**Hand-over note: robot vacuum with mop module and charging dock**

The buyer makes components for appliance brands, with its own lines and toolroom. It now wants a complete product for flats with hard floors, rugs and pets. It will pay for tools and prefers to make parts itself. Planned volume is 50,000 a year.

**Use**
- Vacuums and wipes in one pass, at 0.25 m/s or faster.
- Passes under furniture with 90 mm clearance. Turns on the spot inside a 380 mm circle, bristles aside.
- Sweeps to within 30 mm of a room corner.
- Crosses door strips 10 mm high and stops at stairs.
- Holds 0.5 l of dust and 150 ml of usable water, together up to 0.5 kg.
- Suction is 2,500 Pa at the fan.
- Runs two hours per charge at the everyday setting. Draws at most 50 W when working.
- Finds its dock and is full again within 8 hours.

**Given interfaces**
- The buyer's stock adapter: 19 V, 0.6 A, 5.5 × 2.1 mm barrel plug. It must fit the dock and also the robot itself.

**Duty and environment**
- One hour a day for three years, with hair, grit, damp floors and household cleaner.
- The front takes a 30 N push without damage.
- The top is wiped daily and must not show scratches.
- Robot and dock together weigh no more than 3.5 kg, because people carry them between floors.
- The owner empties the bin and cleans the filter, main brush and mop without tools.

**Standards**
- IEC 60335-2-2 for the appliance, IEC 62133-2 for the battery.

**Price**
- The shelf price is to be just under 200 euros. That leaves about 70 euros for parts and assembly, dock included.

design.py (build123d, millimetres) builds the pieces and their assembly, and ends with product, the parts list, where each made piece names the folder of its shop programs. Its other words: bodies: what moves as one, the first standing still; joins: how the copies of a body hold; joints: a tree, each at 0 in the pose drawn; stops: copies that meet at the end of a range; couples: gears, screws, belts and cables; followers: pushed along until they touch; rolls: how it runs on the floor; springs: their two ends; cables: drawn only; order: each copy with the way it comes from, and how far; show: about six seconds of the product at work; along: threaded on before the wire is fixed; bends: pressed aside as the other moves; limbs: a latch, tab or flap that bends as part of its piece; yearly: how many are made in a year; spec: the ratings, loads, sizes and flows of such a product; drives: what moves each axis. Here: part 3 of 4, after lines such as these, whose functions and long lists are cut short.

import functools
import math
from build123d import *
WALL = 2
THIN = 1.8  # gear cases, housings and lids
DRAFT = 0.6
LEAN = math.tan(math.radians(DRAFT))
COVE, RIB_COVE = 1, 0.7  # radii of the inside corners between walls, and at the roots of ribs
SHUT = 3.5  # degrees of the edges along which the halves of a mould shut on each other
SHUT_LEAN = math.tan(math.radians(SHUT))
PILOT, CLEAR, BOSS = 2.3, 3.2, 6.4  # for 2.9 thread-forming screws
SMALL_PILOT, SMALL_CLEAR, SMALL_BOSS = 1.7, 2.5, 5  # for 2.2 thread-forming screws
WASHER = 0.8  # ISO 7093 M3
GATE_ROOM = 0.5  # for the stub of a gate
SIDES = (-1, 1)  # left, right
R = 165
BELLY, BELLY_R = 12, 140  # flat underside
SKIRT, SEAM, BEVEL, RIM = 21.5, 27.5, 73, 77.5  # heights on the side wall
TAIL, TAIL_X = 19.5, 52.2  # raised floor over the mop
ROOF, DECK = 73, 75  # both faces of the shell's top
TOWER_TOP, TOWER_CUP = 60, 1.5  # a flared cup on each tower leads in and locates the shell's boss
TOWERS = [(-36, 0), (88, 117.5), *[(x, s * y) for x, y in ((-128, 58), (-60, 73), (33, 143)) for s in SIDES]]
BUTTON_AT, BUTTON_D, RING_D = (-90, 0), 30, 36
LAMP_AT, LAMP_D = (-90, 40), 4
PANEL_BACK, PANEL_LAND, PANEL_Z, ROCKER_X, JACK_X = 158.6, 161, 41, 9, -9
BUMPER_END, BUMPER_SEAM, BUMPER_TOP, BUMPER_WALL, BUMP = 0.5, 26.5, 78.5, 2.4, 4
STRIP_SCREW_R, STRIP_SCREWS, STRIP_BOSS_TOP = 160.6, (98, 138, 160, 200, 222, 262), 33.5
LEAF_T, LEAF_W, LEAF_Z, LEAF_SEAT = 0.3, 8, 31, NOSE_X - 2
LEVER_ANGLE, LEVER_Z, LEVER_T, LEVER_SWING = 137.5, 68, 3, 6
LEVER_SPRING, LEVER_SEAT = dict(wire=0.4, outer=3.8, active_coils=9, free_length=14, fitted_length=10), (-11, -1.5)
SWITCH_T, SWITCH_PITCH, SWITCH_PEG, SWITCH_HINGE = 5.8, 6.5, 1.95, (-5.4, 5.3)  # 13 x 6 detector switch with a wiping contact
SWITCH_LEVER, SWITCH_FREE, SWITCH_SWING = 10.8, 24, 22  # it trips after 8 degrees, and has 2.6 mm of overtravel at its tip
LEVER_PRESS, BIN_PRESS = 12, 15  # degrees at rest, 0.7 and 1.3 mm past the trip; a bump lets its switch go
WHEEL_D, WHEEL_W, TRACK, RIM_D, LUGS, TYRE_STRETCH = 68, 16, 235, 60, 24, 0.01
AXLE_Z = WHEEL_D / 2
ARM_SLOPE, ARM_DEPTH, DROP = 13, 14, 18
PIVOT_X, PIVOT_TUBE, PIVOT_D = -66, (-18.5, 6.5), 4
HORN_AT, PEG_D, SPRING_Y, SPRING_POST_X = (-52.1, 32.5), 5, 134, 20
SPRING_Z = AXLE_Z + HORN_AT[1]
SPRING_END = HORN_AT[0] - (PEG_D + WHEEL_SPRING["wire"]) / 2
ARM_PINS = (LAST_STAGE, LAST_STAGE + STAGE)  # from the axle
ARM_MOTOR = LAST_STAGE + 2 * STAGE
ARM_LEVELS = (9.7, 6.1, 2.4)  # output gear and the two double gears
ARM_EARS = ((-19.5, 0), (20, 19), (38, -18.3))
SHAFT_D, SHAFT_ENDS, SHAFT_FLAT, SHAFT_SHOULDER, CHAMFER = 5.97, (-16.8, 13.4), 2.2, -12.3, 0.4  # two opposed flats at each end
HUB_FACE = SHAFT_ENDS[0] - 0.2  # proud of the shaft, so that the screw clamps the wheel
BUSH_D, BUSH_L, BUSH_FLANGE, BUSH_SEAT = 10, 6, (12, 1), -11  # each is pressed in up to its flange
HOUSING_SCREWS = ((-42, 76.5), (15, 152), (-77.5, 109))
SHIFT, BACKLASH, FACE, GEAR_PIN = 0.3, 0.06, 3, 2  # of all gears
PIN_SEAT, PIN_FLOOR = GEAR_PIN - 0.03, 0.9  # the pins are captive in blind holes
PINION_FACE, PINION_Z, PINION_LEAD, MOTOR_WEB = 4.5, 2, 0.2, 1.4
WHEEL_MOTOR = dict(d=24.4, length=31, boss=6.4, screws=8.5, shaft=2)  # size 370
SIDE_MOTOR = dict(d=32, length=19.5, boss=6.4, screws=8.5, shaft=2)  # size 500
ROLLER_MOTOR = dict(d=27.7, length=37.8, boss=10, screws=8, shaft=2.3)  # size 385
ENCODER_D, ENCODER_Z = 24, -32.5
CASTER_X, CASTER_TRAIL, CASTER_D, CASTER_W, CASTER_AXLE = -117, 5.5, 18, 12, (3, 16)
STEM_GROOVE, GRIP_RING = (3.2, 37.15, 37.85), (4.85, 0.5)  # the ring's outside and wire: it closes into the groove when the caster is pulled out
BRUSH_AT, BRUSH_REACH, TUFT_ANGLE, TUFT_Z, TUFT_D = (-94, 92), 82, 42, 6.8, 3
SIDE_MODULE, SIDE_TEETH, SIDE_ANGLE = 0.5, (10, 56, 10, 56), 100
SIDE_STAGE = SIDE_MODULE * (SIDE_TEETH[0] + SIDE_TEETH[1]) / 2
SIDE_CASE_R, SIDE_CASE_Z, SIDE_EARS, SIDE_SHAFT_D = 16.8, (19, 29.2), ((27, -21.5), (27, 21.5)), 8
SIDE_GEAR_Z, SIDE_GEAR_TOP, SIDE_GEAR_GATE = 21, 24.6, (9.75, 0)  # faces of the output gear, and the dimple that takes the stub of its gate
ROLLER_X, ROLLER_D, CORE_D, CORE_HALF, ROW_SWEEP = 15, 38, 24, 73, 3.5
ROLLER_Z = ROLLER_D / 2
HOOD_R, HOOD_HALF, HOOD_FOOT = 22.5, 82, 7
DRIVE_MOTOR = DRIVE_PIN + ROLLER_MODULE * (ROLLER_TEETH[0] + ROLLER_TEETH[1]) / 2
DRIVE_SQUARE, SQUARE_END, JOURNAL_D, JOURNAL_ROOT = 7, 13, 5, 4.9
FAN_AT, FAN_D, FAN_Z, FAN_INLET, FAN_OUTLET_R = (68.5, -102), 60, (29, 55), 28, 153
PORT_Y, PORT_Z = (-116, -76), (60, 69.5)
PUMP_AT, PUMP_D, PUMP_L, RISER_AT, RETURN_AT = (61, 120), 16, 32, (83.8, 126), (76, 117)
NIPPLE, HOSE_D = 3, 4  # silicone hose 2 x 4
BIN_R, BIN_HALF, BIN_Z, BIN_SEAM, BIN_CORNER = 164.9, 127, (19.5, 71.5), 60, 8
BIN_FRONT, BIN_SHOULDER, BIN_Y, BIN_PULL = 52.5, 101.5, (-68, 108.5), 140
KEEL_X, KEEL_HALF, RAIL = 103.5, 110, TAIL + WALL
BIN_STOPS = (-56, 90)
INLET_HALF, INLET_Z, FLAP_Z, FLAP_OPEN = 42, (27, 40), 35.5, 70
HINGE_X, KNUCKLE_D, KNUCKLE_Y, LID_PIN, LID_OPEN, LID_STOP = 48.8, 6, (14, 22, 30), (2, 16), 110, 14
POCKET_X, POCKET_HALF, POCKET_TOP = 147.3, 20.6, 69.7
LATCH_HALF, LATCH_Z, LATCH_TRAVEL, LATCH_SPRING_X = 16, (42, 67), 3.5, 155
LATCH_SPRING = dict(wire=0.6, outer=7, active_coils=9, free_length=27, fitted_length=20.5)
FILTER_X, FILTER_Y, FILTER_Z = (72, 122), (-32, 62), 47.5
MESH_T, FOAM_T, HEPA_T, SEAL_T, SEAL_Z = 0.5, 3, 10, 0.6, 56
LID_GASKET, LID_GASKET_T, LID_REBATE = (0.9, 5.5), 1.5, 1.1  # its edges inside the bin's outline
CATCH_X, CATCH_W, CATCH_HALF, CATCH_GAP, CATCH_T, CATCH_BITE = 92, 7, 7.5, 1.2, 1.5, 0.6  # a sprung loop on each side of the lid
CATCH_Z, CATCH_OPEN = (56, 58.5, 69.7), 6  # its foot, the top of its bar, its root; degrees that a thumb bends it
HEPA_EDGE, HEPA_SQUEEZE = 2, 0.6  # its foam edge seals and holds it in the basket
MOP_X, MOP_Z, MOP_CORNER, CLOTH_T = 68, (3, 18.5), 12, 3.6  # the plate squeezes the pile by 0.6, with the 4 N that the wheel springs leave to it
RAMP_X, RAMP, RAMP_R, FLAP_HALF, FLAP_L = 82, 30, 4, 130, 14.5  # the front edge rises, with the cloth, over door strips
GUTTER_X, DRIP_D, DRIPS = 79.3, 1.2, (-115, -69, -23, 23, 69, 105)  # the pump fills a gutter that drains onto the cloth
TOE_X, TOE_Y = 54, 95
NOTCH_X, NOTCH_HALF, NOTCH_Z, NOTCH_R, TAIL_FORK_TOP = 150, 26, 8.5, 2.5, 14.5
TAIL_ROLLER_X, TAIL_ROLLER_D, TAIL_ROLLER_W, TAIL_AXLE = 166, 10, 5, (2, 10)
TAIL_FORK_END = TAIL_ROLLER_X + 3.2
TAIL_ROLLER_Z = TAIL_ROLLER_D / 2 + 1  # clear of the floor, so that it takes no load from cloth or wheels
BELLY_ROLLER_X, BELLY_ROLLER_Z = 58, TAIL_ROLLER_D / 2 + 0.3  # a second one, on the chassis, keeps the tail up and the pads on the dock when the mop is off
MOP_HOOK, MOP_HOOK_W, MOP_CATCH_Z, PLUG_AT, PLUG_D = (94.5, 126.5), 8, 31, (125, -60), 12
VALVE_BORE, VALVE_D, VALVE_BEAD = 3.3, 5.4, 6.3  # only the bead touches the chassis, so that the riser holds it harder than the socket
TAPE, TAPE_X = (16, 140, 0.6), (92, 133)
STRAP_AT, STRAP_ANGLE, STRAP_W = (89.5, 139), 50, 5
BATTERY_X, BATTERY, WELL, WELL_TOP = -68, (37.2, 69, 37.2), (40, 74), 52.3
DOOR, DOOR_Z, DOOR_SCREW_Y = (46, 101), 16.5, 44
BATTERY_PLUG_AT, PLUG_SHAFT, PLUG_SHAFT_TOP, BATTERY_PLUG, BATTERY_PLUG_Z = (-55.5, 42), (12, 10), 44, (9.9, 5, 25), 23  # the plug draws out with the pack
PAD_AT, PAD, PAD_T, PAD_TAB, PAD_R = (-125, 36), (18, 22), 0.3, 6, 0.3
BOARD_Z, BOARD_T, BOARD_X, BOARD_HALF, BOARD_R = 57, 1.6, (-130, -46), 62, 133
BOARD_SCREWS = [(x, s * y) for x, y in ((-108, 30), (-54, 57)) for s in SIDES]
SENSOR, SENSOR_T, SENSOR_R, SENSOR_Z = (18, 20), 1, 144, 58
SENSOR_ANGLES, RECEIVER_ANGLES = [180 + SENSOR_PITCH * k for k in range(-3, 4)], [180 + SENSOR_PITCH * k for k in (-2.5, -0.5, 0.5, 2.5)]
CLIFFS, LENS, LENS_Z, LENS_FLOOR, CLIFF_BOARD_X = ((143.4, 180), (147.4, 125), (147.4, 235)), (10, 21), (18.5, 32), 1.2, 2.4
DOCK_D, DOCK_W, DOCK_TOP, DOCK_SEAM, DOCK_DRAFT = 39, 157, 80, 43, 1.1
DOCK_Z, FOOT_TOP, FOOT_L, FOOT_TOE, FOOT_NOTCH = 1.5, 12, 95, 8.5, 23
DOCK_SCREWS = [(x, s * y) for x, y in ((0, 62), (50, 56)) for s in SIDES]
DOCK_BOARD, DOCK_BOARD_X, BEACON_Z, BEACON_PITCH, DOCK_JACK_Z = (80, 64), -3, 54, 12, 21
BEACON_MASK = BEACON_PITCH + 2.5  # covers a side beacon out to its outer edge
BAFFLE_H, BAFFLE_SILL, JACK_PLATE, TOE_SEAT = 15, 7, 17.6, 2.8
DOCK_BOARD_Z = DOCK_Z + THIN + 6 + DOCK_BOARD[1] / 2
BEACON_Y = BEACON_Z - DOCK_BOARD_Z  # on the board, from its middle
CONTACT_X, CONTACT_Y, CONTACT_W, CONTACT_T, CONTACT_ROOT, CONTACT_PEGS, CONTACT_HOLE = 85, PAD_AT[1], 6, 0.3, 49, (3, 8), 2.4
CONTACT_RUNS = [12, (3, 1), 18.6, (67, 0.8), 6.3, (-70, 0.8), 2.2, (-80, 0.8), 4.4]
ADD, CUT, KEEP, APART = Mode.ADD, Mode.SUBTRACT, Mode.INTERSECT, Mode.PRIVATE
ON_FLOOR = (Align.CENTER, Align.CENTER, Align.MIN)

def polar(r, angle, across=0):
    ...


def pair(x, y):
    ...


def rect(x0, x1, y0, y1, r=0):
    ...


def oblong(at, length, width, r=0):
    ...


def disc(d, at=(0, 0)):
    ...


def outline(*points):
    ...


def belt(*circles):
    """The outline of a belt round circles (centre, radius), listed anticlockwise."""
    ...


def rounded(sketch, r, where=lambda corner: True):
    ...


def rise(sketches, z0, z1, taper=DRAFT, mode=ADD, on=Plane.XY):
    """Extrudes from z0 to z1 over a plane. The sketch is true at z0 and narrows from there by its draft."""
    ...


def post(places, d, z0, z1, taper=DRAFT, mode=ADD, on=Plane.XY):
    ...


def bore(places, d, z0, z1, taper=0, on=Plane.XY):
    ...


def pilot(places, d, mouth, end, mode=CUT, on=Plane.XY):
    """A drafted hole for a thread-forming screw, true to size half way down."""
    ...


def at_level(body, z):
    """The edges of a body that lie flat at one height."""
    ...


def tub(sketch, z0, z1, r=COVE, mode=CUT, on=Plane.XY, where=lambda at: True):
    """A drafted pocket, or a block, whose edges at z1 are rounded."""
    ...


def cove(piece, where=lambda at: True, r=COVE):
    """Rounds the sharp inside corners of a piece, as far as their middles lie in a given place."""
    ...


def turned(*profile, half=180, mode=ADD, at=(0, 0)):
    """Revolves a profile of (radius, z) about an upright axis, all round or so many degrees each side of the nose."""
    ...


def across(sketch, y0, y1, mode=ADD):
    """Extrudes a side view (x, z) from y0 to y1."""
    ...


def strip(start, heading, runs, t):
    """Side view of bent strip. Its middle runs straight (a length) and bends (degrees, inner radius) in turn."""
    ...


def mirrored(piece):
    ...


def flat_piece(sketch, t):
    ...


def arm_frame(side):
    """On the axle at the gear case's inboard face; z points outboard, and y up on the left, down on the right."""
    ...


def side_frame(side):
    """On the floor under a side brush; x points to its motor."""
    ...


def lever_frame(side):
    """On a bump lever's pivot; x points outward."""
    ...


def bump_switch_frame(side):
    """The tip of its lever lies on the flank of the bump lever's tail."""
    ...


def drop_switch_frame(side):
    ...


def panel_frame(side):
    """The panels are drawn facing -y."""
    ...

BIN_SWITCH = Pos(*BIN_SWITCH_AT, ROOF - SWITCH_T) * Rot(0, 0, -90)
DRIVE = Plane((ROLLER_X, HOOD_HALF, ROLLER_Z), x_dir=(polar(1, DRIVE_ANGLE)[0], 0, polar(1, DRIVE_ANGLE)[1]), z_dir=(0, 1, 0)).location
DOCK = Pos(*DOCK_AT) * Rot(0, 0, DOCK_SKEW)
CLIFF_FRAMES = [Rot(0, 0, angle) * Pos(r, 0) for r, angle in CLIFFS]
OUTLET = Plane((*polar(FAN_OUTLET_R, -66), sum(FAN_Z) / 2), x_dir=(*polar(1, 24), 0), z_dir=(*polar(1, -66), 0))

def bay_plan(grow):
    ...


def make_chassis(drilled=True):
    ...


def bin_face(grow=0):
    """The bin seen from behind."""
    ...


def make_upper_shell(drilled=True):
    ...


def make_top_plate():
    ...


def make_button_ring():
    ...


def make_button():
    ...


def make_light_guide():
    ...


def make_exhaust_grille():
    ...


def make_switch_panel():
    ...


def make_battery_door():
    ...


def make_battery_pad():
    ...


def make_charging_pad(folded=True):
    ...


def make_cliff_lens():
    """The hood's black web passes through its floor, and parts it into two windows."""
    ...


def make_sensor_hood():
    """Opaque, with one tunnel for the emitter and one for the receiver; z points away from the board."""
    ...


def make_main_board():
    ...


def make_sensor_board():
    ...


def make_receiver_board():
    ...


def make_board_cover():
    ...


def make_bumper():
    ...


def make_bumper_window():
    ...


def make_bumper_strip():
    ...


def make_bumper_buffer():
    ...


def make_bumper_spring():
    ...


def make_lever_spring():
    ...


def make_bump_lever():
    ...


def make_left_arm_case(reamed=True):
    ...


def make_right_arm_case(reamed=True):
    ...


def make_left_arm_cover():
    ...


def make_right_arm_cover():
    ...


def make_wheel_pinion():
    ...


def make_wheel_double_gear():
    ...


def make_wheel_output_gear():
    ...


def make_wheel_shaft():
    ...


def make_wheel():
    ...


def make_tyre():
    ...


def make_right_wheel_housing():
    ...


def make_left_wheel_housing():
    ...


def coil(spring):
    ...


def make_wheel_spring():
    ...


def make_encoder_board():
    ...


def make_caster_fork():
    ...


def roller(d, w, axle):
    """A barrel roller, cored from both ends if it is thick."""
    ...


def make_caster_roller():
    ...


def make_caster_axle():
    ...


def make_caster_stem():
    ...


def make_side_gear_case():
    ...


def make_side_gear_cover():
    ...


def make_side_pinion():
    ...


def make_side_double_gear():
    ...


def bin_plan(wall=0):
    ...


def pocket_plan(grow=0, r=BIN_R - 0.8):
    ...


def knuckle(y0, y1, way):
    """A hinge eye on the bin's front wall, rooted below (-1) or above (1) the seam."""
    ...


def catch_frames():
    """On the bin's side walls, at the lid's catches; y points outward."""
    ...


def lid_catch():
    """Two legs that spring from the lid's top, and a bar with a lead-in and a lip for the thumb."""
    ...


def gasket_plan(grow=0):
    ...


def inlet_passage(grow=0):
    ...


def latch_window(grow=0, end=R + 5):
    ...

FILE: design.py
def make_bin():
    floor = BIN_Z[0] + WALL
    with BuildPart(mode=APART) as pocket:
        rise(pocket_plan(), floor - 1, BIN_SEAM)
        rise(pocket_plan(-(BIN_SEAM - floor + 1) * LEAN, BIN_R), BIN_SEAM, POCKET_TOP)
    with BuildPart() as bin_:
        rise(bin_plan(), BIN_SEAM, BIN_Z[0])
        rise(rect(0, R + 5, -R, R) - rect(KEEL_X, R + 5, -KEEL_HALF, KEEL_HALF), BIN_Z[0], RAIL + 0.05, 0, CUT)
        fillet([e for e in at_level(bin_, RAIL + 0.05) if (e @ 0.5).X < BIN_SHOULDER - 1], WALL + COVE / 2)
        rise(bin_plan(WALL), BIN_SEAM, RAIL + WALL, mode=CUT)
        cove(bin_, lambda at: abs(at.Z - RAIL - WALL) < 0.01 and at.X < BIN_SHOULDER)
        rise(bin_plan(WALL) & rect(KEEL_X + WALL - 0.4, R, -KEEL_HALF + WALL - 0.4, KEEL_HALF - WALL + 0.4), BIN_SEAM, floor, mode=CUT)
        add(pocket.part)
        cove(bin_, lambda at: abs(at.Z - floor) < 0.01 or at.X > POCKET_X and at.Z < BIN_SEAM - 1)
        rise([Rot(0, 0, a) * rect(BIN_R - 7.5, BIN_R - 1.2, -0.95, 0.95) for a in (-28, 28)], floor - 1, SEAL_Z)  # the filter frame lies on these and the next
        rise([rect(BIN_FRONT + 1.2, BIN_FRONT + 7.5, y - 0.95, y + 0.95) for y in BIN_STOPS], RAIL + WALL - 0.5, SEAL_Z)
        tub(rounded(rect(POCKET_X + 1.9, R, -POCKET_HALF + 1.9, POCKET_HALF - 1.9) & disc(2 * (BIN_R - THIN)), 1.6), POCKET_TOP, floor, RIB_COVE)
        add(latch_window(), mode=CUT)
        post((LATCH_SPRING_X, 0), 4.2, floor, floor + 14)
        for s in SIDES:
            knuckle(s * (KNUCKLE_Y[1] + 0.2), s * KNUCKLE_Y[2], -1)
        ledges = [outline((HINGE_X + 1.4, s * (KNUCKLE_Y[2] - 1)), (BIN_FRONT + 1, s * (KNUCKLE_Y[2] - 1)), (BIN_FRONT + 1, s * 66), (HINGE_X + 1.4, s * 60)) for s in SIDES]
        rise(ledges + [rect(HINGE_X + 1.4, BIN_FRONT + 1, 0.4 - KNUCKLE_Y[0], KNUCKLE_Y[0] - 0.4)], BIN_SEAM, BIN_SEAM - 3)  # stiffen the wall beside the hinge
        rise([f * rect(0.4 - CATCH_W / 2, CATCH_W / 2 - 0.4, -1, CATCH_GAP + CATCH_BITE) for f in catch_frames()], BIN_SEAM, CATCH_Z[1] + 0.05)  # barbs for the lid's catches
        bore((HINGE_X, BIN_SEAM), LID_PIN[0] - 0.012, -KNUCKLE_Y[2], KNUCKLE_Y[2], on=Plane.XZ)
        add(inlet_passage(), mode=CUT)
    return bin_.part


@functools.cache
def make_bin_lid():
    with BuildPart(mode=APART) as room:
        tub((bay_plan(-WALL) & disc(2 * (BIN_R - WALL))) - pocket_plan(WALL, R + 1), BIN_SEAM, BIN_Z[1] - WALL, mode=ADD)
        rise(bin_face(-WALL), 0, R, 0, KEEP, Plane.YZ)
    with BuildPart() as lid:
        rise(bin_plan() - pocket_plan(-0.1, R + 1), BIN_SEAM, BIN_Z[1])
        rise(bin_face(), 0, R, 0, KEEP, Plane.YZ)
        add(room.part, mode=CUT)
        rise(rect(BIN_SHOULDER - 1, BIN_SHOULDER + 4, *PORT_Y), BIN_SEAM, PORT_Z[1], SHUT, CUT)
        post([(x, y) for x in (FILTER_X[0] - 6, FILTER_X[1] + 6) for y in FILTER_Y] + [polar(154, a) for a in (-44, 44)], 3.2, BIN_Z[1] - 1, BIN_SEAM + 0.1)  # hold the filter frame down
        post([(x, y) for x in (FILTER_X[0] + 1.6, FILTER_X[1] - 1.6) for y in (FILTER_Y[0] + 15, FILTER_Y[1] - 15)], 3, BIN_Z[1] - 1, FILTER_Z + MESH_T + FOAM_T + HEPA_T)
        rise([rect(BIN_FRONT + 1, BIN_FRONT + 14, s * y - 0.8, s * y + 0.8) for s in SIDES for y in (KNUCKLE_Y[0] + 1, KNUCKLE_Y[1] - 1)], BIN_Z[1] - 1, BIN_SEAM + 0.1)  # back the hinge
        for s in SIDES:
            knuckle(s * KNUCKLE_Y[0], s * KNUCKLE_Y[1], 1)
            across(Pos(HINGE_X, BIN_SEAM) * outline((0, -2.9), (0, 2.9), (-LID_STOP, 2.9), (-LID_STOP, 1)), s * KNUCKLE_Y[0], s * KNUCKLE_Y[1])  # stops the open lid
        rise(gasket_plan(0.1), BIN_SEAM, BIN_SEAM + LID_REBATE, 0, CUT)
        add([f * lid_catch() for f in catch_frames()])
        bore((HINGE_X, BIN_SEAM), LID_PIN[0] + 0.15, -KNUCKLE_Y[2], KNUCKLE_Y[2], on=Plane.XZ)
    return lid.part


def make_lid_gasket():
    """Lies on the filter frame and the bin's rim, under the lid's edge."""
    return flat_piece(gasket_plan(), LID_GASKET_T)


def make_lid_pin():
    return dowel(*LID_PIN)  # the knurl under its outer end isn't drawn


def make_bin_latch():
    (low, top), back, plate = LATCH_Z, POCKET_X + 2.6, (159.5, 161.2)
    with BuildPart() as latch:
        box = rounded(rect(-LATCH_HALF, LATCH_HALF, low, top), 3, lambda v: v.Y < top - 1)
        rise(box, plate[0], back, on=Plane.YZ)
        rise(rounded(box, 1.8, lambda v: v.Y > top - 1), plate[1], R + 2, on=Plane.YZ)
        rise(rounded(rect(-LATCH_HALF - 2, LATCH_HALF + 2, 31, top + 2), 4, lambda v: v.Y < top - 1), *plate, 0, on=Plane.YZ)
        cove(latch, r=RIB_COVE)
        rise(rect(back, R + 2, -R, R), top, top + 2, 0, CUT)
        across(outline((156.4, top - 1), (160.95, top - 1), (160.95, 72), (160.6, 74.6), (159.6, 74.6), (156.4, 71.8)), -7, 7)  # the catch: a lead-in, and a wedge that takes up play
        tub(rect(-LATCH_HALF + 2.2, LATCH_HALF - 2.2, low + 2.2, top - THIN, 1.5), R + 2, back + THIN, on=Plane.YZ)
        rise(rect(-LATCH_HALF + 2.2, LATCH_HALF - 2.2, top - 4, top + 1), R + 2, R - 1.5, mode=CUT, on=Plane.YZ)
    return latch.part


def make_latch_cap():
    with BuildPart() as cap:
        rise(pocket_plan(-0.55, BIN_R - 0.1), POCKET_TOP, BIN_Z[1], 0)
        rise(rect(R - 10, R, -LATCH_HALF - 0.4, LATCH_HALF + 0.4) & (disc(2 * (BIN_R - 0.1)) - disc(2 * (BIN_R - THIN))), LATCH_Z[1] + 0.05, POCKET_TOP, 0)
        rise(rect(156.25, 161.25, -7.4, 7.4), POCKET_TOP, BIN_Z[1], 0, CUT)
    return cap.part


def make_latch_spring():
    return coil(LATCH_SPRING)


def filter_plan(grow=0):
    return rect(FILTER_X[0] - grow, FILTER_X[1] + grow, FILTER_Y[0] - grow, FILTER_Y[1] + grow, 3 + grow)


def frame_plan(depth):
    """So far inside the bin's wall and the latch's pocket."""
    return rounded(bin_plan(WALL + depth) - pocket_plan(depth - 0.4, R + 1), COVE, lambda v: v.X > POCKET_X + 5 and abs(v.Y) < 2 * POCKET_HALF)


def make_filter_frame():
    (x0, x1), (y0, y1), bars = FILTER_X, FILTER_Y, 4
    pitch = (y1 - y0 - 4) / bars
    with BuildPart() as frame:
        rise(frame_plan(0.2), BIN_SEAM - THIN, BIN_SEAM, 0)
        rise(frame_plan(3) - frame_plan(4.8), BIN_SEAM - THIN, SEAL_Z + SEAL_T, 0)
        rise(oblong(((x0 + x1) / 2, y1 + 20), 30, 1.6), BIN_SEAM, BIN_SEAM + 8)  # to lift it by
        rise(filter_plan(0.2 + THIN), BIN_SEAM - 1, FILTER_Z - 1.6)
        rise(filter_plan(0.2), BIN_SEAM, FILTER_Z, mode=CUT)
        rise([rect(x0 + 3, x1 - 3, y0 + 3 + k * pitch, y0 + 1 + (k + 1) * pitch, 2) for k in range(bars)], FILTER_Z - 2, FILTER_Z, 0, CUT)
    return frame.part


def make_filter_seal():
    """A thin lip that wipes the wall of the bin, so that no dust passes the frame."""
    return flat_piece(frame_plan(-0.25) - frame_plan(5.5), SEAL_T)


def make_filter_mesh():
    return flat_piece(filter_plan(), MESH_T)


def make_filter_foam():
    return flat_piece(filter_plan(), FOAM_T)


def make_hepa_filter():
    pleats, (x0, x1), (y0, y1) = 14, FILTER_X, FILTER_Y
    pitch = (x1 - x0 - 6) / pleats
    with BuildPart() as hepa:
        rise(filter_plan(HEPA_SQUEEZE - HEPA_EDGE), 0, HEPA_T, 0)
        across([outline((x, HEPA_T), (x + pitch / 2, 1), (x + pitch - 0.4, HEPA_T)) for x in (x0 + 3 + k * pitch for k in range(pleats))], y0 + 3, y1 - 3, CUT)
    return hepa.part


def make_hepa_edge():
    return flat_piece(filter_plan(HEPA_SQUEEZE + 0.1) - filter_plan(HEPA_SQUEEZE - HEPA_EDGE), HEPA_T)


def make_inlet_flap():
    return flat_piece(oblong((0, 0), 2 * INLET_HALF + 4, INLET_Z[1] - INLET_Z[0] + 8, 2), 0.5)


# Mop module


def mop_plan(wall=0):
    return rounded(disc(2 * (R - wall)) & rect(MOP_X + wall, R + 1, -R, R), MOP_CORNER - wall)


def notch_plan(grow=0):
    return rect(NOTCH_X - grow, R + 20, -NOTCH_HALF - grow, NOTCH_HALF + grow, 3 + grow)


def notch_face(grow=0):
    """The notch seen from behind; its sides lean"""
    low, top = NOTCH_Z - grow, MOP_Z[1] + 1
    half = lambda z: NOTCH_HALF + grow - (top - z) * SHUT_LEAN
    return rounded(outline(*[(s * half(z), z) for s, z in ((-1, low), (1, low), (1, top), (-1, top))]), NOTCH_R + grow, lambda v: v.Y < low + 1)


def tank_plan(wall):
    return mop_plan(wall) - notch_plan(wall)


@functools.cache
def under_ramp(above=0):
    """Side view of what lies under the plate's ramp and floor, or under their inner faces."""
    x, z = RAMP_X + above * math.tan(math.radians(RAMP / 2)), MOP_Z[0] + above
    return rounded(outline((0, z + x * math.tan(math.radians(RAMP))), (x, z), (2 * R, z), (2 * R, -9), (0, -9)), RAMP_R - above, lambda v: 0 < v.X < R)


@functools.cache
def make_mop_plate():
    (low, top), half = MOP_Z, TAIL_ROLLER_W / 2 + GATE_ROOM
    with BuildPart(mode=APART) as room:
        rise(tank_plan(2.4), top, low)
        across(under_ramp(THIN), -R, R, CUT)
    with BuildPart(mode=APART) as notch:
        rise(notch_plan(), top, NOTCH_Z - 1)
        rise(notch_face(), NOTCH_X - 1, R + 1, 0, KEEP, Plane.YZ)
    with BuildPart() as plate:
        rise(mop_plan(), top, low - 1)
        rise([rect(TOE_X, MOP_X + 1, y - 1.2, y + 1.2) for y in (-TOE_Y, TOE_Y)], top, low)  # toes, which bear under the chassis far ahead of the hooks
        across(under_ramp(), -R, R, CUT)
        rise([rect(TOE_X + 0.5, TOE_X + 4.5, y - 1.1, y + 1.1) for y in (-TOE_Y, TOE_Y)], top, TAIL, 0)
        add(notch.part, mode=CUT)
        tub(rounded(notch_plan(-1) & disc(2 * (R - WALL - 0.3)), 2, lambda v: v.X > NOTCH_X + 6), low, NOTCH_Z - WALL)
        add(room.part, mode=CUT)
        cove(plate, lambda at: at.X > MOP_X + 2 and (at.X < NOTCH_X - 1 or abs(at.Y) > NOTCH_HALF + 1))
        rise(tank_plan(1.2) + rect(MOP_X + 1.3 - GATE_ROOM, MOP_X + 2, -4.5, 4.5), top - THIN, top, 0, CUT)  # the lid's seat, with room for its gate
        rise([rect(x - 0.7, x + 0.7, s * 8, s * y) for x, y in ((100, 100), (122, 45)) for s in SIDES], low + 1, top - THIN)  # baffles, which carry the lid
        cove(plate, lambda at: abs(at.Z - low - THIN) < 0.01, RIB_COVE)
        rise(rect(GUTTER_X, GUTTER_X + 1.5, -R, R) & mop_plan(1.6), low + 2.4, top - THIN)  # parts the gutter from the tank, and is welded to the lid
        cove(plate, lambda at: abs(at.X - GUTTER_X - 0.75) < 1 and abs(at.Y) < 1 and at.Z < NOTCH_Z, RIB_COVE)
        bore([(GUTTER_X - DRIP_D / 2 - 0.1, y) for y in DRIPS], DRIP_D, low, NOTCH_Z)
        # fork of the tail roller
        for end in (low, TAIL_FORK_TOP):
            rise(rounded(rect(NOTCH_X + 6, TAIL_FORK_END, -half - WALL, half + WALL), 3.8, lambda v: v.X < R), NOTCH_Z, end)
        post((NOTCH_X + 10.5, 0), 5, TAIL_FORK_TOP, TAIL_FORK_TOP + 0.4, 20)
        across(disc(3, (NOTCH_X + 11, NOTCH_Z)), -half - 5.5, half + 5.5)
        rise(rect(NOTCH_X + 7.8, R + 10, -half, half, 2), low, TAIL_FORK_TOP - WALL, mode=CUT)
        bore((TAIL_ROLLER_X, TAIL_ROLLER_Z), TAIL_AXLE[0] - 0.03, -6, 6, on=Plane.XZ)
    return plate.part


def make_tank_lid():
    low, top = MOP_Z[1] - THIN, MOP_Z[1]
    with BuildPart() as lid:
        rise(tank_plan(1.3), low, top, 0)
        post([RISER_AT, RETURN_AT], 4, top, RAIL + 1.8)
        post(RISER_AT, 4, low, MOP_Z[0] + THIN + 0.8)
        post(PLUG_AT, PLUG_D + 8, low - 1.2, low, 0)
        post(pair(NOTCH_X - 8, 42), 4, top, TAIL - 0.1, 0)  # bear under the bin
        for s in SIDES:
            y = lambda out: s * (MOP_HOOK[1] + out)
            barb = ((-0.05, -0.05), (0.8, 0.65), (0.8, 1), (-0.3, 2.9), (-1.25, 2.9))  # its ramp lets go when 12 N pull the tail down
            hook = outline((y(-1.5), top), (y(-0.05), top), *[(y(out), MOP_CATCH_Z + z) for out, z in barb])
            with BuildPart(mode=APART) as clip:
                rise(hook, MOP_HOOK[0] - MOP_HOOK_W, MOP_HOOK[0] + MOP_HOOK_W, 0, on=Plane.YZ)
                rise(rect(MOP_HOOK[0] - MOP_HOOK_W / 2, MOP_HOOK[0] + MOP_HOOK_W / 2, y(-3), y(3)), top, MOP_CATCH_Z + 3, mode=KEEP)
            add(clip.part)
        bore(PLUG_AT, PLUG_D + 4.6, top - 1.2, top)
        bore(PLUG_AT, PLUG_D, low - 2, top)
        for end in (MOP_Z[0] + THIN, RAIL + 2):
            bore([RISER_AT, RETURN_AT], 2, end, low - 2, DRAFT)
    return lid.part


def make_tank_plug():
    top, r = MOP_Z[1], PLUG_D / 2 + 0.3
    with BuildPart() as plug_:
        turned((0, top - 1.2), (0, top + 0.7), (PLUG_D / 2 + 2, top + 0.7), (PLUG_D / 2 + 2, top - 1.2), (r, top - 1.2), (r, top - 4.5), (r - 0.9, top - 5.5), (r - 2.1, top - 5.5), (r - 2.2, top - 1.2))
        rise(oblong((-PLUG_D / 2 - 3, 0), 12, 7, 3), top, top + 0.7, 0)  # to pull it by
        bore((0, 0), 0.8, top - 2, top + 1)  # lets air in as the pump draws
    return plug_.part


def make_tank_valve():
    """A soft cap that is stretched over the riser, with a bead that is squeezed in the chassis."""
    inner, outer, bead, tip = VALVE_BORE / 2, VALVE_D / 2, VALVE_BEAD / 2, RAIL + 1.8
    with BuildPart() as valve:  # its slit, which only the pump opens, is drawn as an eye
        turned((inner + 0.05, MOP_Z[1]), (outer, MOP_Z[1]), (outer, tip - 1.2), (bead, tip - 0.75), (bead, tip - 0.45), (outer, tip), (2.5, tip + 1), (0.5, tip + 1), (0.5, tip), (inner, tip))
    return valve.part


def make_tail_roller():
    return roller(TAIL_ROLLER_D, TAIL_ROLLER_W, TAIL_AXLE[0])


def make_tail_axle():
    return dowel(*TAIL_AXLE)  # the knurl on one end isn't drawn


CLOTH_BEND_X = RAMP_X + RAMP_R * math.tan(math.radians(RAMP / 2))


def cloth_plan():
    """Its flat part, behind the ramp."""
    return (mop_plan(0.3) & rect(CLOTH_BEND_X, R, -R, R)) - rect(TAIL_ROLLER_X - 9, R + 20, -NOTCH_HALF + 8, NOTCH_HALF - 8, 3)


def make_mop_cloth():
    with BuildPart() as cloth:
        rise(cloth_plan(), 0, CLOTH_T, 0)
        across(strip((CLOTH_BEND_X, CLOTH_T / 2), 180, [(-RAMP, RAMP_R), FLAP_L], CLOTH_T), -FLAP_HALF, FLAP_HALF)
    return cloth.part


def make_right_cloth_strap():
    t = 0.6
    with BuildPart() as strap:
        rise(mop_plan(-t), MOP_Z[0] - 1.5, MOP_Z[1] + t, 0)
        rise(mop_plan(), MOP_Z[0], MOP_Z[1], 0, CUT)
        rise(mop_plan(0.3), 0, MOP_Z[0], 0, CUT)
        hem = Vector(RAMP_X, MOP_Z[0]) + polar(FLAP_L + CLOTH_BEND_X - RAMP_X, 180 - RAMP)  # where it is sewn to the cloth's front edge
        across(outline((hem.X, hem.Y), (hem.X - hem.Y * math.tan(math.radians(RAMP)), 0), (RAMP_X, 0)), -R, R, CUT)
        rise(oblong((0, 0), 90, 50), -STRAP_W / 2, STRAP_W / 2, 0, KEEP, Plane(Pos(*STRAP_AT, 11) * Rot(0, 0, STRAP_ANGLE) * Rot(78, 0, 0)))
    return strap.part


def make_left_cloth_strap():
    return mirrored(make_right_cloth_strap())


# Dock


def tower_plan(z, wall=0):
    r = DOCK_D / 2 - wall - (z - DOCK_Z) * math.tan(math.radians(DOCK_DRAFT))
    return belt(*[(at, r) for at in pair(0, (DOCK_W - DOCK_D) / 2)])


def foot_plan(wall=0):
    foot = rounded(outline((0, -DOCK_W / 2 + wall), (FOOT_L - wall, -72 + wall), (FOOT_L - wall, 72 - wall), (0, DOCK_W / 2 - wall)), 24 - wall, lambda v: v.X > 1)
    return foot + (tower_plan(DOCK_Z, wall) & rect(-DOCK_D, 0, -DOCK_W, DOCK_W)) - rect(FOOT_L - 32 - wall, FOOT_L + 30, -FOOT_NOTCH - wall, FOOT_NOTCH + wall, 12 + wall)


def foot_top(x):
    return FOOT_TOP + (FOOT_TOE - FOOT_TOP) * x / FOOT_L


def dock_solid(wall, top, r=0):
    """Foot and tower, so far inside their skin; r rounds their upper edges."""
    with BuildPart() as solid:
        rise(foot_plan(wall), DOCK_Z, FOOT_TOP + 2, DOCK_DRAFT)
        across(outline(*[(x, foot_top(x) - wall) for x in (-DOCK_D, FOOT_L + 1)], (FOOT_L + 1, 30), (-DOCK_D, 30)), -DOCK_W, DOCK_W, CUT)
        if r:
            fillet([e for e in solid.edges() if all((e @ t).Z > DOCK_Z + 1 for t in (0, 1))], r)
        rise(tower_plan(DOCK_Z, wall + 0.05), DOCK_Z, top, DOCK_DRAFT)
        if r:
            fillet(at_level(solid, top), r)
    return solid.part


@functools.cache
def jack_face(grow=0):
    """The jack's plate seen from behind; its sides lean"""
    top = DOCK_JACK_Z + 7.3 + grow
    half = lambda z: JACK_PLATE / 2 + grow + (top - z) * SHUT_LEAN
    return outline(*[(s * half(z), z) for s, z in ((-1, DOCK_Z), (1, DOCK_Z), (1, top), (-1, top))])


def make_dock_body():
    base, half = DOCK_Z + THIN, DOCK_BOARD[0] / 2
    with BuildPart() as body:
        add(dock_solid(0, DOCK_SEAM))
        add(dock_solid(WALL, DOCK_SEAM - WALL, COVE), mode=CUT)
        rise(tower_plan(DOCK_SEAM, WALL + 0.1), DOCK_SEAM, DOCK_SEAM + 2.5, 0)  # spigot for the cap
        rise(tower_plan(DOCK_SEAM, WALL + 1.5), DOCK_SEAM, DOCK_SEAM + 2.5, 0, CUT)
        post(DOCK_SCREWS[:2], BOSS + 1.2, DOCK_SEAM - 1, base + 9)
        post(DOCK_SCREWS[2:], SMALL_BOSS, foot_top(DOCK_SCREWS[2][0]) - 1, base + 0.8, 0)
        clamps = [rect(CONTACT_ROOT + 1, CONTACT_ROOT + 11, y + s * 1.6, y + s * 2.8) for y in (-CONTACT_Y, CONTACT_Y) for s in SIDES]
        rise(clamps, foot_top(CONTACT_ROOT + 11) - 0.6, base + CONTACT_T)  # press the contacts' roots onto the base
        bore(DOCK_SCREWS[:2], 4.2, DOCK_SEAM, base + 18.5, DRAFT)
        pilot(DOCK_SCREWS[:2], SMALL_PILOT, base + 9, base + 17)
        pilot(DOCK_SCREWS[2:], SMALL_PILOT, base + 0.8, TOE_SEAT + 6.6)
        rise(rect(DOCK_BOARD_X - 3, DOCK_BOARD_X + 17.3, -half + 3, half - 3) + rect(DOCK_BOARD_X - 0.1, DOCK_BOARD_X + BOARD_T + 0.1, -half - 0.2, half + 0.2), DOCK_SEAM - WALL, DOCK_SEAM, 0, CUT)
        rise([rect(CONTACT_X - 6, CONTACT_X + 6, y - CONTACT_W / 2 - 0.5, y + CONTACT_W / 2 + 0.5) for y in (-CONTACT_Y, CONTACT_Y)], base, FOOT_TOP, mode=CUT)
        rise(jack_face(0.2), -DOCK_D, -DOCK_D / 2 + 3.5, 0, CUT, Plane.YZ)  # the base's jack plate fills this
    return body.part


def make_dock_cap():
    with BuildPart() as cap:
        rise(tower_plan(DOCK_SEAM, 0.05), DOCK_SEAM, DOCK_TOP, DOCK_DRAFT)
        fillet(cap.faces().sort_by(Axis.Z)[-1].edges(), 0.6)
        rise(tower_plan(DOCK_SEAM, WALL), DOCK_SEAM, DOCK_TOP - WALL, DOCK_DRAFT, CUT)
        cove(cap, r=COVE / 2)  # a larger one would sink the rim
        rise([oblong(at, 8, 1.2) for at in pair(DOCK_BOARD_X + BOARD_T / 2, 30)], DOCK_TOP - WALL, DOCK_BOARD_Z + DOCK_BOARD[1] / 2 + 0.2)  # keep the board down
    return cap.part


def make_dock_base():
    top, half = DOCK_Z + THIN, DOCK_BOARD[0] / 2
    with BuildPart() as base:
        rise(rect(-DOCK_D / 2 + 0.6, -DOCK_D / 2 + 2.8, -JACK_PLATE, JACK_PLATE), DOCK_Z, DOCK_SEAM)
        rise(jack_face(), -DOCK_D, 0, 0, KEEP, Plane.YZ)
        rise(foot_plan(WALL + 0.2), DOCK_Z, top, 0)
        rise([rect(-DOCK_D / 2 + 1.5, -DOCK_D / 2 + 11, s * (JACK_PLATE / 2 - 1.8), s * (JACK_PLATE / 2 - 0.1)) for s in SIDES], top, DOCK_JACK_Z + 4)  # take the plug's push
        post(DOCK_SCREWS[:2], 8, top, top + 9)
        post(DOCK_SCREWS[2:], 8, top, top + 0.8, 0)
        post([at for x in CONTACT_PEGS for at in pair(CONTACT_ROOT + x, CONTACT_Y)], CONTACT_HOLE - 0.1, top, top + 1.2, 0)
        rise([oblong((DOCK_BOARD_X + BOARD_T / 2, s * (half - 1)), 6, WALL + 0.4) for s in SIDES], top, top + 11)
        rise(rect(DOCK_BOARD_X - 0.05, DOCK_BOARD_X + BOARD_T + 0.05, -half - 1, half + 1), top + 6, top + 11, 0, CUT)
        bore(DOCK_SCREWS[:2], 4.8, DOCK_Z, top + 9 - THIN, DRAFT)
        bore(DOCK_SCREWS[2:], 4.8, DOCK_Z, TOE_SEAT)
        bore(DOCK_SCREWS, SMALL_CLEAR, DOCK_Z, top + 9)
        bore((0, DOCK_JACK_Z), 8.2, -DOCK_D, -DOCK_D / 2 + 4, on=Plane.YZ)
    return base.part


def make_dock_board():
    return flat_piece(oblong((0, 0), *DOCK_BOARD, 1) - [disc(SMALL_CLEAR, (s * 2 * BEACON_PITCH, BEACON_Y)) for s in SIDES], BOARD_T)


def make_beacon_baffle():
    """A narrow tunnel for the homing beam between two that are masked ahead and open only to their own side; z points away from the board."""
    p = BEACON_PITCH
    screws = [(s * 2 * p, 0) for s in SIDES]
    with BuildPart() as baffle:
        rise(oblong((0, 0), 3 * p + 3, 11, 1.5), 0, BAFFLE_H)
        rise([oblong(at, 11, SMALL_BOSS + 0.8) for at in ((-2 * p + 2.5, 0), (2 * p - 2.5, 0))], 0, 2, 0)
        post(screws, SMALL_BOSS, 0, 6.5)
        tub(oblong((0, 0), 7.5, 7.6, 1), 0, 13.4, RIB_COVE)
        rise(oblong((0, 0), 1.6, 5.6), 13, BAFFLE_H, 0, CUT)
        tub([rect(s * 5.6, s * (1.5 * p - 0.2), -3.8, 3.8, 1) for s in SIDES], 0, 13.4, RIB_COVE)
        rise([rect(s * BEACON_MASK, s * 2 * p, -7, 7) for s in SIDES], BAFFLE_H, BAFFLE_SILL, SHUT, CUT)
        pilot(screws, SMALL_PILOT, 0, 6.5)
    return baffle.part


def make_dock_contact():
    with BuildPart() as contact:
        across(strip((0, CONTACT_T / 2), 0, CONTACT_RUNS, CONTACT_T), -CONTACT_W / 2, CONTACT_W / 2)
        bore([(x, 0) for x in CONTACT_PEGS], CONTACT_HOLE, 0, CONTACT_T)
    return contact.part


# Bought parts, to their sizes


def screw(d, length, head, high, point):
    with BuildPart() as piece:
        turned((0, -length), (d * (0.1 if point else 0.38), -length), (d / 2, -length + d * (0.8 if point else 0.12)), (d / 2, 0), (head / 2, 0), (head / 2, high * 0.55), (head * 0.32, high), (0, high))
        rise([oblong((0, 0), head / 2, head / 9), oblong((0, 0), head / 9, head / 2)], high * 0.4, high, 0, CUT)
    return piece.part


def make_screw():
    return screw(2.9, 9.5, 5.5, 2.4, True)


def make_short_screw():
    return screw(2.9, 6.5, 5.5, 2.4, True)


def make_small_screw():
    return screw(2.2, 6.5, 4.2, 1.8, True)


def make_small_short_screw():
    return screw(2.2, 4.5, 4.2, 1.8, True)


def make_motor_screw():
    return screw(2.5, 4, 5, 2.1, False)


def make_axle_screw():
    return screw(2.5, 6, 5, 2.1, False)


def ring(bore_d, outside, t):
    return flat_piece(disc(outside) - disc(bore_d), t)


def dowel(d, length):
    with BuildPart() as pin:
        Cylinder(d / 2, length, align=ON_FLOOR)
        chamfer(pin.edges().filter_by(GeomType.CIRCLE), d / 10)
    return pin.part


def bearing_rings(bore_d, outside, width):
    section = (outside - bore_d) / 2
    return ring(bore_d, bore_d + 0.63 * section, width), ring(bore_d + 0.7 * section, outside, width)


def make_grip_ring():
    outside, wire = GRIP_RING
    with BuildPart() as ring_:
        Torus((outside - wire) / 2, wire / 2)
        rise(rect(0, outside, -1, 1), -wire, wire, 0, CUT)
    return ring_.part


def make_wheel_bush():
    flange, t = BUSH_FLANGE
    with BuildPart() as bush:
        turned((3, -t), (flange / 2, -t), (flange / 2, 0), (BUSH_D / 2, 0), (BUSH_D / 2, BUSH_L - t - CHAMFER), (BUSH_D / 2 - CHAMFER, BUSH_L - t), (3, BUSH_L - t))
    return bush.part


def motor_can(motor):
    d, length = motor["d"], motor["length"]
    with BuildPart() as can:
        post((0, 0), d, 4 - length, 0, 0)
        fillet(can.edges().sort_by(Axis.Z)[-1], 0.8)
        post((0, 0), d - 1, -length, 4 - length, 0)
        post((0, 0), motor["boss"], -length - 1.5, 1.7, 0)
        rise([oblong(at, 2, 0.4) for at in pair(0, d / 3)], -length - 4.5, -length, 0)
        bore((0, 0), motor["shaft"] + 0.04, -length - 2, 2)
        bore(pair(0, motor["screws"]), 2.5, -4, 0)
    return can.part


def motor_shaft(motor, front, tail):
    with BuildPart() as shaft:
        post((0, 0), motor["shaft"], -motor["length"] - tail, front, 0)
        post((0, 0), motor["shaft"] + 0.015, front - 5, front, 0)  # the knurl for the pinion is drawn as its oversize
    return shaft.part

def make_blower_housing():
    (low, top), r = FAN_Z, FAN_D / 2
    volute = lambda wall: disc(FAN_D - 2 * wall, FAN_AT) + rect(FAN_AT[0] - 14 + wall, FAN_AT[0] + 13 - wall, FAN_AT[1], -R)
    with BuildPart() as housing:
        rise(volute(0), low, top, 0)
        rise(volute(1.5), low + 1.5, top - 1.5, 0, CUT)
        split(bisect_by=OUTLET, keep=Keep.BOTTOM)
        post(FAN_AT, r, low, low + 11, 0)  # the motor's stator and bearings
        bore(FAN_AT, 3.04, low + 2, top)
        bore(FAN_AT, FAN_INLET, top - 2, top)
    return housing.part


def make_blower_impeller():
    low, top = FAN_Z[0] + 11.5, FAN_Z[1] - 2.2
    with BuildPart() as impeller:
        post((0, 0), 50, low, low + 1.2, 0)
        post((0, 0), 3, FAN_Z[0] + 2.2, low + 5, 0)
        rise([Rot(0, 0, a) * outline((12, 0), (19, 8), (21, 12.8), (20.1, 13.2), (18.2, 8.6), (11.3, 0.6)) for a in range(0, 360, 40)], low + 1, top - 1, 0)
        rise(disc(50) - disc(FAN_INLET - 2), top - 1.2, top, 0)
    return impeller.part


def make_pump():
    with BuildPart() as pump:
        post((0, 0), PUMP_D, 0, PUMP_L, 0)
        post(pair(0, 4), NIPPLE, PUMP_L, PUMP_L + 4, 0)
        bore(pair(0, 4), 1.6, PUMP_L - 4, PUMP_L + 4)
    return pump.part


def make_hook_tape():
    return flat_piece(oblong((0, 0), *TAPE[:2], 2), TAPE[2])


def make_battery():
    """Four 18650 cells and their protection in a sleeve."""
    with BuildPart() as pack:
        across(rect(-BATTERY[0] / 2, BATTERY[0] / 2, 0, BATTERY[2], 9), -BATTERY[1] / 2, BATTERY[1] / 2)
    return pack.part


def make_battery_plug():
    """Both halves, mated, with their latch."""
    width, depth, length = BATTERY_PLUG
    with BuildPart() as plug_:
        rise(oblong((0, 0), width, depth, 0.4), 0, length, 0)
        rise(oblong((0, -depth / 2), 3.2, 3.6), 4, 14, 0)
    return plug_.part


def make_switch_case():
    with BuildPart() as case:
        rise(rect(-6.4, 6.4, -1.5, 5, 0.4), 0, SWITCH_T, 0)
        rise([rect(x - 0.25, x + 0.25, -5, -1.5) for x in (-5.08, 0, 5.08)], SWITCH_T / 2 - 0.6, SWITCH_T / 2 + 0.6, 0)
        bore([(s * SWITCH_PITCH / 2, 0) for s in SIDES], 2, 0, SWITCH_T)
        rise([disc(1.3, SWITCH_HINGE), rect(-3.9, -0.25, 2.2, 5)], SWITCH_T / 2 - 1.7, SWITCH_T / 2 + 1.7, 0, CUT)
    return case.part


def make_switch_lever():
    with BuildPart() as lever:
        rise([disc(1.2, SWITCH_HINGE), Pos(*SWITCH_HINGE) * Rot(0, 0, SWITCH_FREE) * rect(0, SWITCH_LEVER, -0.15, 0.15)], SWITCH_T / 2 - 1.6, SWITCH_T / 2 + 1.6, 0)
        rise(outline((-3.2, 6.2), (-2, 4.4), (-1, 4.9), (-1.2, 7.1)), SWITCH_T / 2 - 0.8, SWITCH_T / 2 + 0.8, 0)  # moves the contact
    return lever.part


def make_tact_body():
    with BuildPart() as body:
        Box(6, 6, 3.5, align=ON_FLOOR)
        rise([oblong(at, 9, 0.7) for at in pair(0, 2.25)], 0, 0.3, 0)
        bore((0, 0), 3.7, 2.45, 3.5)
    return body.part


def make_tact_plunger():
    with BuildPart() as plunger:
        post((0, 0), 3.5, 2.7, 5, 0)
    return plunger.part


def make_rocker_housing():
    with BuildPart() as housing:
        rise(oblong((0, 0), 15, 10.5, 1), 0, 1.5, 0)
        rise(oblong((0, 0), 13.2, 8.2), -10.5, 0, 0)
        across([outline((s * 6.55, -1.7), (s * 7.3, -2.4), (s * 6.55, -6.8)) for s in SIDES], -1.9, 1.9)
        rise([oblong((x, 0), 0.8, 2.8) for x in (0, 5)], -16.5, -10.5, 0)
        rise(oblong((0, 0), 11.2, 6.8), -4, 2, 0, CUT)
        bore((0, 0.75), 1.3, -3.85, 3.85, on=Plane.XZ)
    return housing.part


def make_rocker():
    with BuildPart() as rocker:
        across(Pos(0, 0.75) * Rot(0, 0, 11) * (disc(10.9) & outline((0, 1.05), (5.5, 2.1), (5.5, -2), (-5.5, -2), (-5.5, 2.1))), -3.25, 3.25)
        post((0, 0.75), 1.2, -3.8, 3.8, 0, on=Plane.XZ)
    return rocker.part


def make_jack():
    with BuildPart() as jack:
        turned((0, -13), (3.25, -13), (3.25, -8), (4, -8), (4, 0), (5, 0), (5, 2), (2.85, 2), (2.85, -7), (1, -7), (1, 0), (0, 0))
    return jack.part


def make_jack_nut():
    with BuildPart() as nut:
        with BuildSketch():
            RegularPolygon(5, 6, major_radius=False)
            Circle(4, mode=CUT)
        extrude(amount=2)
    return nut.part


def make_foot():
    with BuildPart() as foot:
        turned((0, 0), (5, 0), (4.2, -DOCK_Z), (0, -DOCK_Z))
    return foot.part


def make_wheel_motor():
    return motor_can(WHEEL_MOTOR)


def make_wheel_motor_shaft():
    return motor_shaft(WHEEL_MOTOR, 7, 5.5)


def make_side_motor():
    return motor_can(SIDE_MOTOR)


def make_side_motor_shaft():
    return motor_shaft(SIDE_MOTOR, 7, 1)


def make_roller_motor():
    return motor_can(ROLLER_MOTOR)


def make_roller_motor_shaft():
    return motor_shaft(ROLLER_MOTOR, 10.8, 1)


# Places of the copies; where there are two, the left one is the first

OVER = Rot(180, 0, 0)
TRAINS = [arm_frame(s) * Rot(0, 0, -s * (180 - ARM_SLOPE)) for s in SIDES]  # x runs from the axle to the motor
WHEEL_MOTORS = [f * Pos(ARM_MOTOR, 0) for f in TRAINS]
WHEELS = [f * Pos(0, 0, HUB_FACE + WHEEL_W / 2) for f in TRAINS]
SIDE_DRIVES = [side_frame(s) for s in SIDES]
SIDE_MOTORS = [f * Pos(2 * SIDE_STAGE, 0, SIDE_CASE_Z[1] + THIN) * OVER for f in SIDE_DRIVES]
BRUSH_TURN = round((180 + TUFT_ANGLE - SIDE_ANGLE) / 360 * SIDE_TEETH[3]) * 360 / SIDE_TEETH[3]  # whole teeth
BRUSHES = [side_frame(s) * Rot(0, 0, -s * BRUSH_TURN) for s in SIDES]
ROLLER_DRIVE = DRIVE * Pos(DRIVE_MOTOR, 0)
ROLLER = DRIVE * Pos(0, 0, -HOOD_HALF) * Rot(-90, 0, 0)  # y points to the idle end: the ends of each row meet the floor before its middle
IDLE_END = Pos(ROLLER_X, -CORE_HALF - JOURNAL_ROOT, ROLLER_Z) * Rot(90, 0, 0)
CASTER_ROLLER = Pos(CASTER_X + CASTER_TRAIL, 0, CASTER_D / 2) * Rot(90, 0, 0)
TAIL_ROLLERS = [Pos(x, 0, z) * Rot(90, 0, 0) for x, z in ((TAIL_ROLLER_X, TAIL_ROLLER_Z), (BELLY_ROLLER_X, BELLY_ROLLER_Z))]
LEAF = Plane((LEAF_SEAT, 0, LEAF_Z), x_dir=(0, 1, 0), z_dir=(-1, 0, 0)).location
LEVERS = [lever_frame(s) * Pos(0, 0, LEVER_Z + LEVER_T / 2) * Rot(90 - 90 * s, 0, 0) for s in SIDES]
SWITCHES = [*map(bump_switch_frame, SIDES), *map(drop_switch_frame, SIDES), BIN_SWITCH]
PRESSES = (LEVER_PRESS, LEVER_PRESS, 0, 0, BIN_PRESS)
SENSORS, RECEIVERS = ([Rot(0, 0, a) * Pos(SENSOR_R, 0, SENSOR_Z) * Rot(0, 0, -90) * OVER for a in angles] for angles in (SENSOR_ANGLES, RECEIVER_ANGLES))
CLIFF_SENSORS = [f * Plane((CLIFF_BOARD_X, 0, LENS_Z[0] + 3 + SENSOR[1] / 2), x_dir=(0, -1, 0), z_dir=(-1, 0, 0)).location for f in CLIFF_FRAMES]
ENCODERS = [f * Pos(0, 0, ENCODER_Z) * OVER for f in WHEEL_MOTORS]
PANEL = panel_frame(1) * Plane.XZ.offset(PANEL_LAND).location
ROCKER = PANEL * Pos(ROCKER_X, PANEL_Z) * Rot(0, 0, 90)
JACKS = [PANEL * Pos(JACK_X, PANEL_Z), DOCK * Pos(-DOCK_D / 2 + 0.77, 0, DOCK_JACK_Z) * Rot(0, -90, 0)]
TACT = Pos(*BUTTON_AT, BOARD_Z + BOARD_T)
FLAP = Plane((BIN_FRONT + WALL + (BIN_SEAM - FLAP_Z) * LEAN, 0, FLAP_Z), x_dir=(0, 1, 0), z_dir=(1, 0, LEAN)).location
BEACONS = DOCK * Plane((DOCK_BOARD_X, 0, DOCK_BOARD_Z), x_dir=(0, 1, 0), z_dir=(1, 0, 0)).location
CONTACTS = [DOCK * Pos(*at, DOCK_Z + THIN) for at in pair(CONTACT_ROOT, CONTACT_Y)]


def each(piece, places):
    return [place * piece for place in places]


def level(points, z, frames=(Pos(),), turn=Pos()):
    """Places at one height, in each of some frames."""
    return [frame * Pos(*at, z) * turn for frame in frames for at in points]


def motor_screws(frames, motor):
    return level(pair(0, motor["screws"]), MOTOR_WEB, frames)


if __name__ == "__main__":
    big, short, small, stub, washer = make_screw(), make_short_screw(), make_small_screw(), make_small_short_screw(), ring(3.2, 9, WASHER)
    (drive_inner, drive_outer), (idle_inner, idle_outer) = bearing_rings(12, 21, 5), bearing_rings(JOURNAL_D, 11, 5)
    assembly = Compound(children=[
        Pos() * make_chassis(),  # Chassis-1
        Pos() * make_upper_shell(),  # Upper shell-1
        *each(big, level(TOWERS, TOWER_TOP - WALL, turn=OVER)),  # Shell screw
        Pos(0, 0, DECK) * make_top_plate(),  # Top plate-1
        Pos(*BUTTON_AT) * make_button_ring(),  # Button ring-1
        Pos(*BUTTON_AT) * make_button(),  # Button-1
        Pos(*LAMP_AT) * make_light_guide(),  # Light guide-1
        panel_frame(-1) * make_exhaust_grille(),  # Exhaust grille-1
        panel_frame(1) * make_switch_panel(),  # Switch panel-1
        ROCKER * make_rocker_housing(),  # Main switch-1
        ROCKER * make_rocker(),  # Main switch rocker-1
        *each(make_jack(), JACKS),  # Jack
        *each(make_jack_nut(), [JACKS[0] * Pos(0, 0, -THIN - 2), JACKS[1] * Pos(0, 0, -3.86)]),  # Jack nut
        Pos(BATTERY_X, 0, WELL_TOP - BATTERY[2]) * make_battery(),  # Battery-1
        Pos(BATTERY_X, 0, BELLY + THIN) * make_battery_pad(),  # Battery pad-1
        Pos(*BATTERY_PLUG_AT, BATTERY_PLUG_Z) * make_battery_plug(),  # Battery plug-1
        Pos(BATTERY_X, 0) * make_battery_door(),  # Battery door-1
        *each(big, level(pair(BATTERY_X, DOOR_SCREW_Y), DOOR_Z - THIN, turn=OVER)),  # Door screw
        *each(make_charging_pad(), level(pair(*PAD_AT), BELLY)),  # Charging pad
        Pos(0, 0, BOARD_Z) * make_main_board(),  # Main board-1
        TACT * make_tact_body(),  # Start switch-1
        TACT * make_tact_plunger(),  # Start switch plunger-1
        Pos() * make_board_cover(),  # Board cover-1
        *each(big, level(BOARD_SCREWS, BOARD_Z + BOARD_T + 1.3)),  # Board screw
        *each(make_sensor_board(), SENSORS + CLIFF_SENSORS),  # Sensor board
        *each(make_sensor_hood(), level([(0, 0)], SENSOR_T, SENSORS + CLIFF_SENSORS)),  # Sensor hood
        *each(make_receiver_board(), RECEIVERS),  # Receiver board
        *each(small, level([(0, 0)], SENSOR_T, SENSORS + RECEIVERS)),  # Sensor screw
        *each(make_cliff_lens(), CLIFF_FRAMES),  # Cliff lens
        *each(make_switch_case(), SWITCHES),  # Microswitch
        *each(make_switch_lever(), [f * Pos(*SWITCH_HINGE) * Rot(0, 0, -a) * Pos(*SWITCH_HINGE).inverse() for f, a in zip(SWITCHES, PRESSES)]),  # Microswitch lever
        # bumper
        Pos() * make_bumper(),  # Bumper-1
        Pos() * make_bumper_window(),  # Bumper window-1
        Pos() * make_bumper_buffer(),  # Bumper buffer-1
        Pos() * make_bumper_strip(),  # Bumper strip-1
        *each(small, level([polar(STRIP_SCREW_R, a) for a in STRIP_SCREWS], BUMPER_SEAM - THIN, turn=OVER)),  # Strip screw
        LEAF * make_bumper_spring(),  # Bumper spring-1
        LEAF * Pos(0, 0, LEAF_T) * stub,  # Leaf screw-1
        *each(make_bump_lever(), LEVERS),  # Bump lever
        *each(make_lever_spring(), [f * Pos(*LEVER_SEAT) * Rot(90, 0, 0) for f in LEVERS]),  # Lever spring
        *each(washer, level([(0, 0)], LEVER_Z - 0.2 - WASHER, map(lever_frame, SIDES))),  # Lever washer
        *each(small, level([(0, 0)], LEVER_Z - 0.2 - WASHER, map(lever_frame, SIDES), OVER)),  # Lever screw
        # drive wheels
        Pos() * make_left_wheel_housing(),  # Left wheel housing-1
        Pos() * make_right_wheel_housing(),  # Right wheel housing-1
        *each(big, level([(x, s * y) for s in SIDES for x, y in HOUSING_SCREWS], SEAM + WALL)),  # Housing screw
        *each(make_wheel_spring(), level(pair(SPRING_END, SPRING_Y), SPRING_Z, turn=Rot(0, 90, 0))),  # Wheel spring
        arm_frame(-1) * make_left_arm_case(),  # Left arm case-1
        arm_frame(1) * make_right_arm_case(),  # Right arm case-1
        arm_frame(-1) * make_left_arm_cover(),  # Left arm cover-1
        arm_frame(1) * make_right_arm_cover(),  # Right arm cover-1
        *each(small, [f * Pos(x, s * y, ARM_DEPTH + WALL) for s, f in zip(SIDES, TRAINS) for x, y in ARM_EARS]),  # Arm screw
        *each(dowel(PIVOT_D, 35), [arm_frame(s) * Pos(PIVOT_X, s * (AXLE_Z - SEAM), PIVOT_TUBE[0] - 5) for s in SIDES]),  # Arm pivot
        *each(make_wheel_bush(), [f * end for f in TRAINS for end in (Pos(0, 0, BUSH_SEAT), Pos(0, 0, THIN) * OVER)]),  # Wheel bush
        *each(dowel(GEAR_PIN, 14), level([(x, 0) for x in ARM_PINS], PIN_FLOOR, TRAINS)),  # Wheel gear pin
        *each(make_wheel_motor(), WHEEL_MOTORS),  # Wheel motor
        *each(make_wheel_motor_shaft(), WHEEL_MOTORS),  # Wheel motor shaft
        *each(make_motor_screw(), motor_screws(WHEEL_MOTORS, WHEEL_MOTOR)),  # Wheel motor screw
        *each(make_encoder_board(), ENCODERS),  # Encoder board
        *each(ring(2, 6, 2), level([(0, 0)], SENSOR_T + 0.8, ENCODERS)),  # Encoder magnet
        *each(make_wheel_pinion(), level([(0, 0)], PINION_Z, WHEEL_MOTORS)),  # Wheel pinion
        *each(make_wheel_double_gear(), [f * Pos(x, 0, z) for f in TRAINS for x, z in zip(ARM_PINS, ARM_LEVELS[1:])]),  # Wheel double gear
        *each(make_wheel_output_gear(), level([(0, 0)], ARM_LEVELS[0], TRAINS)),  # Wheel output gear
        *each(make_wheel_shaft(), TRAINS),  # Wheel shaft
        *each(make_wheel(), WHEELS),  # Wheel
        *each(make_tyre(), WHEELS),  # Tyre
        *each(washer, level([(0, 0)], HUB_FACE - WASHER, TRAINS)),  # Axle washer
        *each(make_axle_screw(), level([(0, 0)], HUB_FACE - WASHER, TRAINS, OVER)),  # Axle screw
        # caster
        Pos(CASTER_X, 0) * make_caster_fork(),  # Caster fork-1
        Pos(CASTER_X, 0) * make_caster_stem(),  # Caster stem-1
        Pos(CASTER_X, 0, sum(STEM_GROOVE[1:]) / 2) * make_grip_ring(),  # Caster clip-1
        CASTER_ROLLER * make_caster_roller(),  # Caster roller-1
        CASTER_ROLLER * Pos(0, 0, CASTER_AXLE[1] / 2) * OVER * make_caster_axle(),  # Caster axle-1
        # side brushes
        *each(make_side_gear_case(), SIDE_DRIVES),  # Side gear case
        *each(make_side_gear_cover(), SIDE_DRIVES),  # Side gear cover
        *each(big, level(SIDE_EARS, SIDE_CASE_Z[1] + THIN, SIDE_DRIVES)),  # Side drive screw
        *each(make_side_motor(), SIDE_MOTORS),  # Side motor
        *each(make_side_motor_shaft(), SIDE_MOTORS),  # Side motor shaft
        *each(make_motor_screw(), motor_screws(SIDE_MOTORS, SIDE_MOTOR)),  # Side motor screw
        *each(make_side_pinion(), level([(0, 0)], PINION_Z, SIDE_MOTORS)),  # Side pinion
        *each(dowel(GEAR_PIN, 12), level([(SIDE_STAGE, 0)], SIDE_CASE_Z[0] - 1.1, SIDE_DRIVES)),  # Side gear pin
        *each(make_side_double_gear(), level([(SIDE_STAGE, 0)], SIDE_GEAR_Z + FACE + PINION_FACE, SIDE_DRIVES, OVER)),  # Side double gear
